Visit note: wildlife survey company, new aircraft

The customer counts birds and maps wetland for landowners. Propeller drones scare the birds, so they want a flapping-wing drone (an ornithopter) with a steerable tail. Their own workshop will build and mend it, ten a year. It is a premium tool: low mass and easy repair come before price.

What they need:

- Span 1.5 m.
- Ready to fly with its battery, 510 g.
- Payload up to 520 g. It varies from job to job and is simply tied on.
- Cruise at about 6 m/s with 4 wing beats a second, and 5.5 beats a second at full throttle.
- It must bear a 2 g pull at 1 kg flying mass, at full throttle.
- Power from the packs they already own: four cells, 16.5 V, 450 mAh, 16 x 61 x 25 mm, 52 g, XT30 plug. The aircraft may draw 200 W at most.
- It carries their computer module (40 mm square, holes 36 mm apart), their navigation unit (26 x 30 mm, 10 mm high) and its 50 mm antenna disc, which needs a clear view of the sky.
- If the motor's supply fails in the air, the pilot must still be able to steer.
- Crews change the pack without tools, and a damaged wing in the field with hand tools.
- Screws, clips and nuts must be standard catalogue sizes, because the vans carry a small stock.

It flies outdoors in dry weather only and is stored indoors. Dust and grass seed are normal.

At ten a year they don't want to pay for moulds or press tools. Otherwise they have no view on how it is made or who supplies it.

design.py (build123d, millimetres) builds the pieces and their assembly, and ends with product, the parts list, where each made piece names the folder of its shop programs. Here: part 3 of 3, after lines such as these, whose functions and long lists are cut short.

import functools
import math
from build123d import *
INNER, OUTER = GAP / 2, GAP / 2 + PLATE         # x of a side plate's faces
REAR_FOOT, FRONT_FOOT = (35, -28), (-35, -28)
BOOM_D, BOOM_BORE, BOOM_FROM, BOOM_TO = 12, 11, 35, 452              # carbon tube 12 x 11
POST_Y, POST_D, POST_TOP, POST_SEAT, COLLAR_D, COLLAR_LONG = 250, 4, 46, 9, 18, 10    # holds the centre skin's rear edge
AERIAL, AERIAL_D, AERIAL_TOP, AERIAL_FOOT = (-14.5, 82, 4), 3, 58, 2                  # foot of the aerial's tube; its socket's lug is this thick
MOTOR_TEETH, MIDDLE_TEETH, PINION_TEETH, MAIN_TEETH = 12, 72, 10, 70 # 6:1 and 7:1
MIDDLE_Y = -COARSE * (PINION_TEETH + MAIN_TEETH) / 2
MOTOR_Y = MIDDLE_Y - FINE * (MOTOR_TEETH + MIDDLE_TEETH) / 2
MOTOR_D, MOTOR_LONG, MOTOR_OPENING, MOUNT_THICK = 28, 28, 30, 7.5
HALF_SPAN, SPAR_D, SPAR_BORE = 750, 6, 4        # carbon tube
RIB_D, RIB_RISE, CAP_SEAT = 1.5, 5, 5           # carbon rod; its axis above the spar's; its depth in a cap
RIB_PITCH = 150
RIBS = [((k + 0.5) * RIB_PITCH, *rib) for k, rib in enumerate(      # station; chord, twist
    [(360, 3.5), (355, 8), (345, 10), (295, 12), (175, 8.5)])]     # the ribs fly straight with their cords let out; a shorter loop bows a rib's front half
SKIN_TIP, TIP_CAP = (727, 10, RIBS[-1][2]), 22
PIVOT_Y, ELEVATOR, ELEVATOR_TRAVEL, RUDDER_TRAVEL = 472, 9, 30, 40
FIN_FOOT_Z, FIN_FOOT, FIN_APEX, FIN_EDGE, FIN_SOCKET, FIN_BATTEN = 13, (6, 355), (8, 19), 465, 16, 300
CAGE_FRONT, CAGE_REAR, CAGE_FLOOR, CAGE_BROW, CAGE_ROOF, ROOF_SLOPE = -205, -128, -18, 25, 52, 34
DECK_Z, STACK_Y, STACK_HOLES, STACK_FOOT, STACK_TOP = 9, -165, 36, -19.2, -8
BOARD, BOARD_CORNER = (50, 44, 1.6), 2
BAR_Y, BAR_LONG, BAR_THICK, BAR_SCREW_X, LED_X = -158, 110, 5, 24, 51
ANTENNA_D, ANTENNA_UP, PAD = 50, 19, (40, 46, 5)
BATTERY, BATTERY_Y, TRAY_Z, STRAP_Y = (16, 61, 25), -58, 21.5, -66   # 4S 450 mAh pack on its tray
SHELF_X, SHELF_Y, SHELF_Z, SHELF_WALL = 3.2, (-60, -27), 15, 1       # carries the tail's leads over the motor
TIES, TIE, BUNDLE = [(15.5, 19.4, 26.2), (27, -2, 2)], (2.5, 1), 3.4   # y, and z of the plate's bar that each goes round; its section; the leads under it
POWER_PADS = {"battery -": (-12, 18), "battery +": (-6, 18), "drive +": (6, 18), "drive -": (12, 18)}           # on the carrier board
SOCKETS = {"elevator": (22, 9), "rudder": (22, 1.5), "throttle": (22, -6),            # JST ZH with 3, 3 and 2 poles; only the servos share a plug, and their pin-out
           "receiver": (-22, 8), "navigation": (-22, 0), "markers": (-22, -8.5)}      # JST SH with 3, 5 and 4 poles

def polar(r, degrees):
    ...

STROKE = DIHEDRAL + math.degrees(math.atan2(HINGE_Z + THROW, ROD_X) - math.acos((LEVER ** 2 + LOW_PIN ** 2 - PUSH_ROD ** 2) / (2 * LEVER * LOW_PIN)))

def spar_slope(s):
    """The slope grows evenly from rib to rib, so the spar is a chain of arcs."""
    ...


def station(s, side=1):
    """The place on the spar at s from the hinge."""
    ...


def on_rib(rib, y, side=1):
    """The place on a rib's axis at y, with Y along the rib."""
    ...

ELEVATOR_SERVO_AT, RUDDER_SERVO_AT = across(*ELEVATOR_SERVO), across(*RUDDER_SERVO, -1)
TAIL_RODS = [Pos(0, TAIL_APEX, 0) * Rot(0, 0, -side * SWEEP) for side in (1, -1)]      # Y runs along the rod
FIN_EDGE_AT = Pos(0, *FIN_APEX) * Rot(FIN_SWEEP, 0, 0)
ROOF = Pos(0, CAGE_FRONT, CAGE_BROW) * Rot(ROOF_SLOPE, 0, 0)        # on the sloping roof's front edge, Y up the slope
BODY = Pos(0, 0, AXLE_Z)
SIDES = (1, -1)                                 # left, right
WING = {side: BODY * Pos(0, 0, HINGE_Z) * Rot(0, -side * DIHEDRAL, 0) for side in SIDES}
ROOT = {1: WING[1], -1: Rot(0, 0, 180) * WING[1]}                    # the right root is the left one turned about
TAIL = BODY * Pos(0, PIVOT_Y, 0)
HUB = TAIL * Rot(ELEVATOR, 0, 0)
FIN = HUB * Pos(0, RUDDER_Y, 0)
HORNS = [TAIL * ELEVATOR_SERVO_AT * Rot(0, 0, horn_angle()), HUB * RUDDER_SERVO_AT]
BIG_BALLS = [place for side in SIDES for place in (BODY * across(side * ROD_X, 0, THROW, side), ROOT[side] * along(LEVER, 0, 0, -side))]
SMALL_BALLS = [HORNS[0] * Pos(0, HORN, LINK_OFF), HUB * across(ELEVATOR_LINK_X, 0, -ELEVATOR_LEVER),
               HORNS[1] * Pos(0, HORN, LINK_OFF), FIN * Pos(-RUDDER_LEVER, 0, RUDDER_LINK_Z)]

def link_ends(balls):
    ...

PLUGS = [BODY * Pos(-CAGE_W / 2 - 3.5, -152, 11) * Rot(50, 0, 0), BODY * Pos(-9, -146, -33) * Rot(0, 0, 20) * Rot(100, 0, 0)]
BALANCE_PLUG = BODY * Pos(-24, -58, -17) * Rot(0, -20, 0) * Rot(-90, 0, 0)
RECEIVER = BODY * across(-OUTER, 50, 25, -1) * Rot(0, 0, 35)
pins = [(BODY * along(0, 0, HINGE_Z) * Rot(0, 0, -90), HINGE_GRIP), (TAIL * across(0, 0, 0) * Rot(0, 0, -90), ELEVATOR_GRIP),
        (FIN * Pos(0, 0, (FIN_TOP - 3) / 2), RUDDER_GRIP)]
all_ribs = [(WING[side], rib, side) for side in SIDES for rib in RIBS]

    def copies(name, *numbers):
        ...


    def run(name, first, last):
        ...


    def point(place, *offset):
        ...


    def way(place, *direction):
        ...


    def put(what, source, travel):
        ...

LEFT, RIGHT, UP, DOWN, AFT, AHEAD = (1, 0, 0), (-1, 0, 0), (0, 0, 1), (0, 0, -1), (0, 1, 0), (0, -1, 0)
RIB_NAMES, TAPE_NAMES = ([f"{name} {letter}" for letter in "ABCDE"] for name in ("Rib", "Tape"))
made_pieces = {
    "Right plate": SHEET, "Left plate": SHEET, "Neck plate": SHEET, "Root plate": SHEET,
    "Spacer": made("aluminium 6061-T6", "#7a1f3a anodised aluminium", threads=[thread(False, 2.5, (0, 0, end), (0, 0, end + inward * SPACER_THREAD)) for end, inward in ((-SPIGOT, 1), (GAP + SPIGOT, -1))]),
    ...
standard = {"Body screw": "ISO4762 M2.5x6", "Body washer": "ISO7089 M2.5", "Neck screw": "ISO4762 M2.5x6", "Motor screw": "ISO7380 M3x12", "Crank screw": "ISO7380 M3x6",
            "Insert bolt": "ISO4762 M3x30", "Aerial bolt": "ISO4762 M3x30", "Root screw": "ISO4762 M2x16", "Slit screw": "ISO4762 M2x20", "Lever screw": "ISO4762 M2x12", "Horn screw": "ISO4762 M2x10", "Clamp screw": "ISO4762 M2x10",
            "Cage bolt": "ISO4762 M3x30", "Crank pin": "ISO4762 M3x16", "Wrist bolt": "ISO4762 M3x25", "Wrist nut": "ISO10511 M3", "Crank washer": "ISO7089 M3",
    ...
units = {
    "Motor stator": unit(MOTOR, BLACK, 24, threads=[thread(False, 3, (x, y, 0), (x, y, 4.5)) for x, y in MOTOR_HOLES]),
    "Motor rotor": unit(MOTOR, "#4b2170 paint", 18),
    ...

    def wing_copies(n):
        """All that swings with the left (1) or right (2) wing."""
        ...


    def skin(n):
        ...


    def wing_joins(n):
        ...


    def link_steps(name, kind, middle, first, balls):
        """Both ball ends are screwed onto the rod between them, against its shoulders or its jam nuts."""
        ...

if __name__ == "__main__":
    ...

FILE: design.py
    def root_steps(n, side):
        """The two screws across the slit stay slack until the spar is in; slackened again, they free the wing or let its pitch be set."""
        top, under, outward = way(ROOT[side], *UP), way(ROOT[side], *DOWN), {2 * n - 1: way(ROOT[side], *AFT), 2 * n: way(ROOT[side], *AHEAD)}
        return [{"group": f"root {n}", "steps": [
                    {"put": [f"Root holder-{n}"]}, *[put(what, out, 8) for k, out in outward.items() for what in (bearing("Hinge", k), f"Hinge bush-{k}")],
                    put(f"Root plate-{2 * n - 1}", under, 10), put(f"Root plate-{2 * n}", top, 10), put([*run("Root screw", 6 * n - 5, 6 * n), *run("Slit screw", 2 * n - 1, 2 * n)], top, 22),
                    put([*run("Root nut", 6 * n - 5, 6 * n), *copies("Slit nut", 4 * n - 3, 4 * n - 1)], under, 8),
                    put(copies("Slit nut", 4 * n - 2, 4 * n), under, 6)]},
                put(f"@root {n}", way(ROOT[side], *LEFT), 50)]

    def rod_steps(n, side):
        bolt = way(BIG_BALLS[2 * n - 1], *UP)
        return [link_steps(f"push rod {n}", "Rod", f"Push rod-{n}", 2 * n - 1, BIG_BALLS), put(f"@push rod {n}", way(ROOT[side], *DOWN), 25),
                put(f"Wrist bolt-{n}", bolt, 28), put(f"Wrist nut-{n}", [-v for v in bolt], 8), put(f"Crank pin-{n}", (side, 0, 0), 20)]

    def wing_steps(n, side):
        def slide(first, last):
            marks = [(ROOT[side] * station(s)).position for s in range(int(first), last, 25)]
            return [list(b - a) for a, b in zip(marks, marks[1:])]

        second, third = RIBS[1][0], RIBS[2][0]  # the second connector follows the bow as far as the third's place
        bend = spar_slope(third) - spar_slope(second)
        bow = {"at": point(ROOT[side] * station(second), 0, 0, RIB_PITCH / math.radians(bend)), "axis": way(ROOT[side], *AHEAD), "angle": bend}
        steps = [{"put": [f"Spar-{n}"]}, put(f"Connector-{5 * n - 4}", way(ROOT[side], *RIGHT), 45),
                 {"put": [f"Connector-{5 * n - 3}"], "turn": bow, "path": slide(third, HALF_SPAN + 30)},
                 *[{"put": [f"Connector-{k}"], "path": slide(rib[0], HALF_SPAN + 30)} for k, rib in enumerate(RIBS[2:], 5 * n - 2)],
                 put(f"Tip cap-{n}", way(ROOT[side] * station(HALF_SPAN - TIP_CAP / 2), *LEFT), 25)]
        for k, (name, rib) in enumerate(zip(RIB_NAMES, RIBS), 5 * n - 4):
            at = lambda part: WING[side] * on_rib(rib, part * rib[1], side)
            steps += [put(f"{name}-{n}", way(at(0), *AFT), rib[1] / 4 + 15), put(f"Hook-{k}", way(at(0.25), *AFT), rib[1] / 2 + 15),
                      put(f"Leading cap-{k}", way(at(-0.25), *AHEAD), 8), put(f"Trailing cap-{k}", way(at(0.75), *AFT), 8)]
        taping = [put(f"{tape}-{n}", way(WING[side] * on_rib(rib, 0, side), *DOWN), 15) for tape, rib in zip(TAPE_NAMES, RIBS)]
        return [{"group": f"wing {n}", "steps": [*steps, put(skin(n), way(WING[side], *UP), 80), *taping]}, put(f"@wing {n}", way(ROOT[side], *LEFT), 40)]

    def servo_steps(n, place):
        out = way(place, *UP)
        return [put([f"Servo case-{n}", f"Servo horn-{n}"], out, 30), put(run("Servo screw", 2 * n - 1, 2 * n), out, 10)]

    def tail_link_steps(n, name):
        horn, lever = (way(ball, *UP) for ball in SMALL_BALLS[2 * n - 2:2 * n])
        return [link_steps(name, "Link", f"{name}-1", 2 * n - 1, SMALL_BALLS), put(f"@{name}", horn, 20), put(f"Horn screw-{n}", horn, 14), put(f"Lever screw-{n}", lever, 14),
                put(f"Link nut-{2 * n - 1}", [-v for v in horn], 3), put(f"Link nut-{2 * n}", [-v for v in lever], 4)]

    def clip_steps(n):
        return [put(run("E-clip", 2 * n - 1, 2 * n), way(pins[n - 1][0], *LEFT), 8)]

    def bearing(use, n):
        return [f"{use} bearing outer-{n}", f"{use} bearing inner-{n}"]

    hub_up, hub_aft = way(HUB, *UP), way(HUB, *AFT)
    order = [
        {"put": ["Right plate-1"]},
        {"group": "middle shaft", "steps": [{"put": ["Pinion shaft-1"]}, put("Middle gear-1", RIGHT, 10), put(bearing("Middle", 2), RIGHT, 8)]}, put("@middle shaft", LEFT, 20),
        {"group": "mount", "steps": [{"put": ["Motor mount-1"]}, put(run("Mount dowel", 1, 2), RIGHT, 8)]},
        {"group": "motor", "steps": [{"put": ["Motor stator-1", "Motor rotor-1"]}, put("Motor pinion-1", RIGHT, 10)]},
        put("@mount", LEFT, 30), put("@motor", LEFT, 30), put(run("Motor screw", 1, 3), RIGHT, 15),
        {"group": "crankshaft", "steps": [{"put": ["Crankshaft-1"]}, put("Main gear-1", LEFT, 25), put("Gear sleeve-1", LEFT, 20),
                                          put(bearing("Crank", 1), LEFT, 14), put(bearing("Crank", 2), RIGHT, 14)]},
        put("@crankshaft", LEFT, 35), put(bearing("Middle", 1), LEFT, 8),          # pressed on its inner ring, with the shaft's other end on an anvil
        put(run("Spacer", 1, 6), LEFT, 25), put("Battery tray-1", LEFT, 45), put(run("Body washer", 5, 8), RIGHT, 5), put(run("Body screw", 5, 8), RIGHT, 10),
        {"group": "boom", "steps": [{"put": ["Boom-1"]}, put("Grommet-1", AHEAD, 8)]},
        put(run("Boom insert", 3, 4), LEFT, 25), put("@boom", LEFT, 25), put(run("Boom insert", 1, 2), LEFT, 25), put("Left plate-1", LEFT, 25),
        put(run("Body washer", 1, 4), LEFT, 5), put(run("Body screw", 1, 4), LEFT, 10), put("Aerial socket-1", RIGHT, 8), put([*run("Insert bolt", 1, 3), "Aerial bolt-1"], RIGHT, 32), put(run("Insert nut", 1, 4), LEFT, 8),
        {"put": ["Upper tie-1", "Lower tie-1"], "in_place": "tied"},
        *[step for n, side in enumerate(SIDES, 1) for step in (
            put(f"Neck plate-{n}", (side, 0, 0), 20), put(run("Neck screw", 2 * n - 1, 2 * n), (side, 0, 0), 10),
            put(f"Crank-{n}", (side, 0, 0), 10), put(f"Crank washer-{n}", (side, 0, 0), 5), put(f"Crank screw-{n}", (side, 0, 0), 10))],
        # the hinge is built on its pin, which lines up and spaces the three supports; only then are they screwed between the plates
        {"group": "hinge", "steps": [{"put": ["Centre support-1"]}, *root_steps(1, 1), *root_steps(2, -1), put("Hinge pin-1", AFT, 55),
                                     put("End support-1", AHEAD, 10), put("End support-2", AFT, 10), *clip_steps(1)]},
        put("@hinge", UP, 25), put(run("Body screw", 9, 11), LEFT, 10), put(run("Body screw", 12, 14), RIGHT, 10), *rod_steps(1, 1), *rod_steps(2, -1),
        put("Edge guard-1", UP, 10), put("Speed controller-1", AHEAD, 60),
        {"group": "head", "steps": [
            {"put": ["Nose cage-1"]}, {"put": ["Carrier board-1"], "path": [[0, 0, 9], [0, -70, 0]]}, put(run("Board screw", 1, 4), UP, 10), put("Computer-1", DOWN, 20), put(run("Board screw", 5, 8), DOWN, 10),
            put("Navigation unit-1", AHEAD, 60), put("Antenna pad-1", way(ROOF, *UP), 10), put("Antenna-1", way(ROOF, *UP), 10),
            put("Marker bar-1", UP, 10), put(run("Bar screw", 1, 2), UP, 10), put(run("Marker LED", 1, 2), UP, 8)]},
        put("@head", AHEAD, 20), put(run("Cage bolt", 1, 2), RIGHT, 32), put(run("Cage nut", 1, 2), LEFT, 6),
        put("Receiver-1", RIGHT, 10), put("Aerial tube-1", UP, 12), put("Power plug-2", DOWN, 15),
        put("Post collar-1", AFT, BOOM_TO - POST_Y + COLLAR_LONG), put("Post-1", UP, 10), put("Post cap-1", UP, 10), put("Cap screw-1", AHEAD, 8),
        put("Tail bracket-1", AFT, 42), put("Clamp screw-1", RIGHT, 12), put("Clamp nut-1", LEFT, 5), *servo_steps(1, TAIL * ELEVATOR_SERVO_AT),
        {"group": "elevator", "steps": [
            {"put": ["Tail hub-1"]}, put("Centre rod-1", hub_aft, 20), *[put(f"Edge rod-{n}", way(HUB * rod, *AFT), 25) for n, rod in enumerate(TAIL_RODS, 1)],
            put(["Square clip-1", "Left clip-1", "Right clip-1"], way(HUB, *DOWN), 8), put("Elevator batten-1", LEFT, 450), put("Elevator cloth-1", hub_up, 40),
            *servo_steps(2, HUB * RUDDER_SERVO_AT)]},
        put("@elevator", AFT, 30), put("Elevator pin-1", RIGHT, 22), *clip_steps(2),
        {"group": "fin", "steps": [
            {"put": ["Fin root-1"]}, put("Fin foot-1", hub_aft, 22), put("Fin edge-1", way(FIN * FIN_EDGE_AT, *AFT), 20),
            put(["Square clip-2", "Left clip-2"], LEFT, 8), put("Fin batten-1", hub_up, 220), put("Fin cloth-1", RIGHT, 10), put("Fin hem-1", RIGHT, 10)]},
        put("@fin", hub_up, 30), put("Rudder pin-1", hub_up, 36), *clip_steps(3), *tail_link_steps(1, "Elevator link"), *tail_link_steps(2, "Rudder link"),
        *wing_steps(1, 1), *wing_steps(2, -1), put("Centre skin-1", UP, 100),

        {"put": ["Battery-1"], "path": [[0, 0, 28], [-40, 0, 0]]}, {"put": ["Battery strap-1"], "in_place": "wound"},
        put("Balance plug-1", RIGHT, 15), put("Power plug-1", RIGHT, 15),
    ]

    def cable(d, colour, *route):
        """A cable through places on the body, or (body, place); it runs on from each point toward the next."""
        named = [(p[0], Vector(p[1])) if isinstance(p[0], str) else ("frame", Vector(point(BODY, *p))) for p in route]
        legs = [(b[1] - a[1]).normalized() for a, b in zip(named, named[1:])]
        ways = [(a + b).normalized() for a, b in zip(legs[:1] + legs, legs + legs[-1:])]
        return {"d": d, "finish": colour, "through": [[body, [round(v, 2) for v in at], [round(v, 3) for v in on]] for (body, at), on in zip(named, ways)]}

    def lead(colours, *route):
        """Thin cores side by side."""
        named = [(p[0], Vector(p[1])) if isinstance(p[0], str) else ("frame", Vector(point(BODY, *p))) for p in route]
        return [cable(0.8, colour, *[(body, at + Vector(1, 1, 1) * 0.55 * (k - (len(colours) - 1) / 2)) for body, at in named]) for k, colour in enumerate(colours)]

    def on_board(place, high=0):
        return place[0], STACK_Y + place[1], STACK_TOP + BOARD[2] + high

    def pole(plug, end, side):
        """Where a lead leaves a power plug, and a point straight out from there."""
        return [("frame", point(PLUGS[plug], 0, 2.5 * side, end * far)) for far in (10.5, 15)]

    def beside(route, dx, dy, dz):
        return [(x + dx, y + dy, z + dz) for x, y, z in route]

    RED, DARK, ORANGE, WHITE = "#c8322a rubber", "black rubber", "#e0702a rubber", "white rubber"
    battery_front = BATTERY_Y - BATTERY[1] / 2
    # the pack's leads lie over the edge guard and hang outside, so it lifts out with them
    battery_lead = [(-2, battery_front, 41), (-3.5, -95, 41), (-12.5, -100, 39.5), (-20, -100, 35), (-24, -99, 16), (-31, -104, 2), (-35, -124, -5)]
    # the tail's and the receiver's leads: over the motor on the tray's shelf, tied to the left plate beside the main gear, and through the grommet
    tied = [(INNER - BUNDLE / 2, y + dy, (low + high) / 2) for y, low, high in TIES for dy in (-1.5, 1.5)]
    trunk = [(1, -128, 0.5), (1, -110, 10), (2, -92, 17), (7, -76, 17.5), *[(7, y, SHELF_Z + 2.7) for y in SHELF_Y], (7.5, -12, 19), *tied[:2]]
    into_boom = [*tied[2:], (4.5, 31.8, 0), (0, BOOM_FROM, 0), (0, BOOM_FROM + 8, 0), (0, BOOM_TO - 30, 0), (0, BOOM_TO, 0)]

    # Rails: battery 16.5 V, 12 A peak, through the XT30 master plug to the carrier board's current shunt, behind which it forks. Through a 20 A fuse and a second
    # XT30 to the speed controller, and three phases on to the motor. Through a 4 A fuse of their own and past an 18 V suppressor to the regulators, so that
    # the craft still steers when the motor's fuse has blown: 7 V 3 A to both servos; 5 V 2 A to computer (2 x 12 socket) and receiver; 3.3 V 0.5 A to
    # microcontroller, navigation unit and marker LEDs. Throttle and servo signals leave through optocouplers. There are no brakes, encoders or stop button:
    # the radio arms the throttle, loss of signal cuts it, and pulling the master plug cuts all. The pack has no cut-out of its own, which would stop the servos
    # in flight: the microcontroller reads its voltage and holds the whole draw to 200 W by the throttle, the speed controller stops the motor at 3.2 V a cell, and it is charged outside, on its balance plug.
    cables = [
        cable(2.2, RED, *battery_lead, *pole(0, -1, -1)[::-1]),
        cable(2.2, DARK, *beside(battery_lead[:1], 3, 0, 0), *beside(battery_lead[1:], 1, -2.8, 0), *pole(0, -1, 1)[::-1]),
        cable(2.2, RED, *pole(0, 1, -1), (-30, -171, 22), (-21, -170, 22), (-16, -158, 21), (-16, -148, 12), (-8, -147, 1), on_board(POWER_PADS["battery +"])),
        cable(2.2, DARK, *pole(0, 1, 1), (-30, -167, 27), (-22, -163, 26), (-19, -152, 22), (-18, -144, 12), (-13, -145, 1), on_board(POWER_PADS["battery -"])),
        cable(2.2, RED, on_board(POWER_PADS["drive +"]), (9, -149, 1.5), (19, -152, 3), (27, -158, -4), (26.5, -162, -18), (20, -163, -33), (6, -163, -38), *pole(1, 1, -1)[::-1]),
        cable(2.2, DARK, on_board(POWER_PADS["drive -"]), (15, -145, 1), (23, -147, 1), (27.3, -153, -6), (26.5, -157, -18), (21, -159, -31), (8, -160, -34), *pole(1, 1, 1)[::-1]),
        cable(2.2, RED, *pole(1, -1, -1), (0, -119, -27), (6, -111, -13), (8.5, -110, -0.5)),
        cable(2.2, DARK, *pole(1, -1, 1), (1, -121, -22), (6, -115, -12), (8.5, -114, -0.5)),
        *[cable(1.8, DARK, (8.5, -86 - 3 * k, -0.5), (7, -83 - 3 * k, -7 - 2 * k), (2, -74 - k, -9 - 3 * k), (0, MOTOR_Y + polar(MOTOR_D / 2, 205 + 10 * k)[0], polar(MOTOR_D / 2, 205 + 10 * k)[1]))
          for k in range(3)],
        cable(2, RED, (-5.5, battery_front, 39), (-7, -92.5, 39), (-12.5, -95, 39), (-18.5, -95, 35), (-20, -95, 8), (-22, -97, -10), (-24, -82, -17), ("frame", point(BALANCE_PLUG, 0, 0, -4))),
        *lead([DARK, WHITE], on_board(SOCKETS["throttle"]), on_board(SOCKETS["throttle"], 6), (17, -162, 6), (14, -145, 13), (8.5, -128, 14), (8.5, -117.5, 13)),
        *lead([DARK, RED, ORANGE], on_board(SOCKETS["elevator"]), on_board(SOCKETS["elevator"], 5), (15, -154, 4), (4, -140, 2), *beside(trunk + into_boom, 0.6, 0, -0.6),
              *beside([(0, -15, -2), (0, -12, -10), (-4, -14, -19), (-14, -18, -23), (-24, -30, -24), (-26, -41, -19), (-20, -43, -15)], 0, PIVOT_Y, 0)),
        *lead([DARK, RED, ORANGE], on_board(SOCKETS["rudder"]), on_board(SOCKETS["rudder"], 5), (14, -160, 3), (2, -143, 1), *trunk, *into_boom,
              *beside([(0, -14, -1), (0, -10, -10), (6, -14, -12), (15, -14, -8), (19, -9, 4)], 0, PIVOT_Y, 0), ("elevator", point(HUB, 21, 0, 14)), ("elevator", point(HUB, 16, 5, 17))),
        *lead([DARK, RED, WHITE], on_board(SOCKETS["receiver"]), on_board(SOCKETS["receiver"], 5), (-14, -156, 3), (-4, -140, 2), *beside(trunk, -0.6, 0, 0.6), (6.5, 23, 27), (0, 27, 30),
              (-11, 27.5, 31), (-15.5, 33, 34), ("frame", point(RECEIVER, 12, 0, 3))),
        cable(1.2, DARK, ("frame", point(RECEIVER, -12, 0, 3)),                                                                                 # its aerial
              *beside([(0, -15, 7), (0, -11, -5), (0, -5, -11), (0, 0, -6), (0, 0, -2), (0, 0, 6), (0, 0, AERIAL_TOP - AERIAL[2] - 3)], *AERIAL)),
        *lead([DARK, WHITE, WHITE, RED], on_board(SOCKETS["navigation"]), on_board(SOCKETS["navigation"], 10), (-19, -165.5, DECK_Z + 3), (-13, -165.5, DECK_Z + 5)),
        cable(1.2, DARK, (0, STACK_Y + 15, DECK_Z + 6), (0, -144, 21), (0, -144, 44), (0, -146, 55), (0, -153, 60), (0, -163, 60.5), ("frame", point(BODY * ROOF, 0, ANTENNA_UP + 2 + ANTENNA_D / 2, PAD[2] + 2.5))),
        *[cable(0.8, DARK, *beside([on_board(SOCKETS["markers"]), on_board(SOCKETS["markers"], 8)], 0, side + leg / 2, 0),
                *beside([(-22 + 6 * (side + 1), -178, 24), (side * 22, -162, 39), (side * 34, BAR_Y, 42)], 0, 1.2 * leg, 0),
                (side * (LED_X - 2) + 1.2 * leg, BAR_Y + leg, 47), (side * LED_X + 1.2 * leg, BAR_Y, CAGE_ROOF + 1))
          for side in SIDES for leg in (1, -1)],
        # Dyneema camber cords: from the leading cap, under the connector, to the hook
        *[cable(0.5, "white fabric", *[(("left wing", "right wing")[side < 0], point(wing * on_rib(rib, part * rib[1], side), 0, dy, dz))
                                       for part, dy, dz in ((-0.25, -3.1, -3.2), (-0.25, 0, -6), (0, 0, -RIB_RISE - SPAR_D / 2 - 1.6), (0.25, -4, -5), (0.25, 0.3, -2.9))])
          for wing, rib, side in all_ribs],
    ]

    product = {
        "name": "E-Flap flapping-wing ornithopter",
        "yearly": 10,
        "pieces": {**{name: {"folder": name.lower().replace(" ", "_"), **how} for name, how in made_pieces.items()},
                   **{name: {"bought": size} for name, size in standard.items()}, **units},
        "bodies": {
            "frame": [],
            "rotor": ["Motor rotor-1", "Motor pinion-1"],
            "middle shaft": ["Pinion shaft-1", "Middle gear-1", *run("Middle bearing inner", 1, 2)],
            "crankshaft": ["Crankshaft-1", "Main gear-1", "Gear sleeve-1", *copies("Rod ball", 1, 3),
                           *[c for name in ("Crank bearing inner", "Crank", "Crank washer", "Crank screw", "Crank pin") for c in run(name, 1, 2)]],
            "left rod": ["Push rod-1", *run("Rod end", 1, 2)], "right rod": ["Push rod-2", *run("Rod end", 3, 4)],
            "left wing": wing_copies(1), "right wing": wing_copies(2),
            "elevator": ["Tail hub-1", "Centre rod-1", *run("Edge rod", 1, 2), "Elevator batten-1", "Elevator cloth-1", "Square clip-1", "Left clip-1", "Right clip-1",
                         "Servo case-2", *run("Servo screw", 3, 4), "Link ball-2", "Lever screw-1", "Link nut-2", "Rudder pin-1", *run("E-clip", 5, 6)],
            "rudder": ["Fin root-1", "Fin foot-1", "Fin edge-1", "Fin batten-1", "Fin cloth-1", "Fin hem-1", "Square clip-2", "Left clip-2", "Link ball-4", "Lever screw-2", "Link nut-4"],
            "elevator horn": ["Servo horn-1", "Link ball-1", "Horn screw-1", "Link nut-1"], "rudder horn": ["Servo horn-2", "Link ball-3", "Horn screw-2", "Link nut-3"],
            "elevator link": ["Elevator link-1", *run("Link end", 1, 2), *run("Jam nut", 1, 2)],
            "rudder link": ["Rudder link-1", *run("Link end", 3, 4), *run("Jam nut", 3, 4)],
        },
        "joins": [
            ["Motor pinion-1", "Motor rotor-1", "press"], ["Middle gear-1", "Pinion shaft-1", "press"], *[[c, "Crankshaft-1", "press"] for c in ("Main gear-1", *run("Crank", 1, 2))],
            *[[c, "Motor mount-1", "press"] for c in run("Mount dowel", 1, 2)],
            *[[f"{use} bearing outer-{n}", plate, "glue"] for use in ("Crank", "Middle") for n, plate in ((1, "Left plate-1"), (2, "Right plate-1"))],
            *[[f"{use} bearing inner-{n}", shaft, "press"] for use, shaft in (("Crank", "Crankshaft-1"), ("Middle", "Pinion shaft-1")) for n in (1, 2)],
            *[[c, "Boom-1", "glue"] for c in run("Boom insert", 1, 4)], ["Tail bracket-1", "Boom-1", "clamp"],
            *wing_joins(1), *wing_joins(2),
            *[[f"{name}-{n}", into, "glue"] for n in (1, 2) for name, into in (("Crank screw", "Crankshaft-1"), ("Crank pin", f"Crank-{n}"))],
            *[[f"Rod end-{n}", f"Push rod-{(n + 1) // 2}", "glue"] for n in (1, 2, 3, 4)],
            *[[a + "-1", b + "-1", "glue"] for a, b in (("Speed controller", "Neck plate"), ("Receiver", "Right plate"), ("Navigation unit", "Nose cage"),
                                                       ("Antenna pad", "Nose cage"), ("Antenna", "Antenna pad"), ("Centre skin", "Post cap"))],
            *[[a + "-1", b + "-1", "glue"] for a, b in (
                ("Post collar", "Boom"), ("Post", "Post collar"), ("Post cap", "Post"), ("Aerial tube", "Aerial socket"), ("Centre rod", "Tail hub"), ("Fin hem", "Fin cloth"),
                ("Fin foot", "Fin root"), ("Fin edge", "Fin root"), ("Fin cloth", "Fin foot"), ("Fin cloth", "Fin edge"), ("Elevator cloth", "Centre rod"))],
            *[[f"Edge rod-{n}", other, "glue"] for n in (1, 2) for other in ("Tail hub-1", "Elevator cloth-1")],
            *[[clip, rod, "glue"] for clip, *rods in (("Square clip-1", "Centre rod-1", "Elevator batten-1"), ("Left clip-1", "Edge rod-1", "Elevator batten-1"),
                                                      ("Right clip-1", "Edge rod-2", "Elevator batten-1"), ("Square clip-2", "Fin foot-1", "Fin batten-1"),
                                                      ("Left clip-2", "Fin edge-1", "Fin batten-1")) for rod in rods],
            *[[c, "Marker bar-1", "glue"] for c in run("Marker LED", 1, 2)],
            ["Battery strap-1", "Battery-1", "tie"], ["Battery strap-1", "Battery tray-1", "tie"],
            ["Upper tie-1", "Left plate-1", "tie"], ["Lower tie-1", "Left plate-1", "tie"], ["Grommet-1", "Boom-1", "glue"], ["Edge guard-1", "Neck plate-2", "glue"],
        ],
        "joints": [
            {"name": "flap", "type": "hinge", "on": "frame", "moves": "crankshaft", "at": point(BODY), "axis": LEFT},
            {"name": "middle shaft", "type": "hinge", "on": "frame", "moves": "middle shaft", "at": point(BODY, 0, MIDDLE_Y, 0), "axis": LEFT},
            {"name": "motor", "type": "hinge", "on": "frame", "moves": "rotor", "at": point(BODY, 0, MOTOR_Y, 0), "axis": LEFT},
            *[joint for name, side, ball in zip(("left", "right"), SIDES, link_ends(BIG_BALLS)[1::2]) for joint in (
                {"name": f"{name} wing", "type": "hinge", "on": "frame", "moves": f"{name} wing", "at": point(WING[side]), "axis": [0, side, 0], "range": [0, round(STROKE, 1)]},
                {"name": f"{name} rod", "type": "ball", "on": f"{name} wing", "moves": f"{name} rod", "at": point(ball), "axis": way(ball, *LEFT)})],
            {"name": "elevator", "type": "hinge", "on": "frame", "moves": "elevator", "at": point(TAIL), "axis": LEFT, "range": [-ELEVATOR_TRAVEL - ELEVATOR, ELEVATOR_TRAVEL - ELEVATOR]},
            {"name": "rudder", "type": "hinge", "on": "elevator", "moves": "rudder", "at": point(FIN, 0, 0, FIN_FOOT_Z), "axis": hub_up, "range": [-RUDDER_TRAVEL, RUDDER_TRAVEL]},
            *[joint for name, on, horn, ball in zip(("elevator", "rudder"), ("frame", "elevator"), HORNS, link_ends(SMALL_BALLS)[::2]) for joint in (
                {"name": f"{name} servo", "type": "hinge", "on": on, "moves": f"{name} horn", "at": point(horn, 0, 0, 10), "axis": way(horn, *UP)},
                {"name": f"{name} link", "type": "ball", "on": f"{name} horn", "moves": f"{name} link", "at": point(ball), "axis": way(ball, *LEFT)})],
        ],
        "loops": [{"between": pair, "type": "ball", "at": point(ball), "axis": way(ball, *UP)} for pair, ball in zip(
            (["left rod", "crankshaft"], ["right rod", "crankshaft"], ["elevator link", "elevator"], ["rudder link", "rudder"]), BIG_BALLS[::2] + SMALL_BALLS[1::2])],
        "couples": [{"follows": "middle shaft", "drive": "flap", "ratio": -MAIN_TEETH / PINION_TEETH, "between": ["Pinion shaft-1", "Main gear-1"]},
                    {"follows": "motor", "drive": "middle shaft", "ratio": -MIDDLE_TEETH / MOTOR_TEETH, "between": ["Motor pinion-1", "Middle gear-1"]}],
        "slings": [["Centre skin-1", "left wing", "right wing"]],      # taped along both laps
        # Flap: 8.45 mN m/A x 9 A (12 A peak) x 42 x 0.92. A wing has 0.0067 kg m2 and turns at most 0.43 times as fast as the crank. At 1 kg flying mass
        # and 2 g in mid-downstroke, inertia and air of both wings ask 3.2 N m peak (1.4 r.m.s.) at 4 Hz, and 3.9 (1.7 r.m.s.) at 5.5 Hz. A root's largest
        # moment, 4.6 and 6.7 N m, comes near the top of the stroke, where the crank has little lever: 270 N in a rod and a crank bearing, 170 N in a hinge
        # bearing. The main gear's flanks bear 470 MPa at the pitch point under the rated torque, and 600 MPa at their worst place under the peak.
        # Tail: a servo's 0.31 N m (0.5 stalled) x lever / horn at mid-travel, where it is least; 600 deg/s through 2:1 and 1.5:1. At 6.1 m/s the air asks
        # 0.29 N m of the elevator in trim and 0.54 at 20 degrees, and 0.25 of the rudder at 20 degrees.
        "drives": [{"joint": "flap", "by": ["Motor stator-1", "Motor rotor-1"], "rated": 2.9, "peak": 3.9, "speed": 1980},
                   {"joint": "elevator", "by": ["Servo case-1", "Servo horn-1"], "rated": 0.54, "peak": 0.86, "speed": 300},
                   {"joint": "rudder", "by": ["Servo case-2", "Servo horn-2"], "rated": 0.42, "peak": 0.68, "speed": 400}],
        "tools": [{"on": "Spacer-1", "at": point(BODY, 0, *REAR_FOOT), "payload_kg": 0.52}],      # a full load hangs near the centre of mass
        "balances": True,
        "stands": False,
        "cables": cables,
        "order": order,
        "show": [{"move": {"flap": 720}, "seconds": 1.6, "steady": True},
                 {"move": {"flap": 1080, "elevator": 16}, "seconds": 0.8, "steady": True},
                 {"move": {"flap": 1440, "elevator": -25}, "seconds": 0.8, "steady": True},
                 {"move": {"flap": 1800, "elevator": -10, "rudder": 32}, "seconds": 0.8, "steady": True},
                 {"move": {"flap": 2160, "rudder": -32}, "seconds": 0.8, "steady": True},
                 {"move": {"flap": 2520, "elevator": 0, "rudder": 0}, "seconds": 0.8, "steady": True}],
        # loads: the crankshaft's peak, each root's largest moment, and each wing's lift at 1 kg and 2 g; they come at different places of the stroke
        "spec": {"grams": 510, "volts": 16.5, "watts": 200,
                 "loads": [{"joint": "flap", "newton_metres": 3.9}, *[{"joint": f"{name} wing", "newton_metres": 6.7} for name in ("left", "right")],
                           *[{"on": f"Spar-{n}", "newtons": 10, "way": way(ROOT[side], *UP), "at": point(ROOT[side] * station(325))} for n, side in enumerate(SIDES, 1)]]},
    }
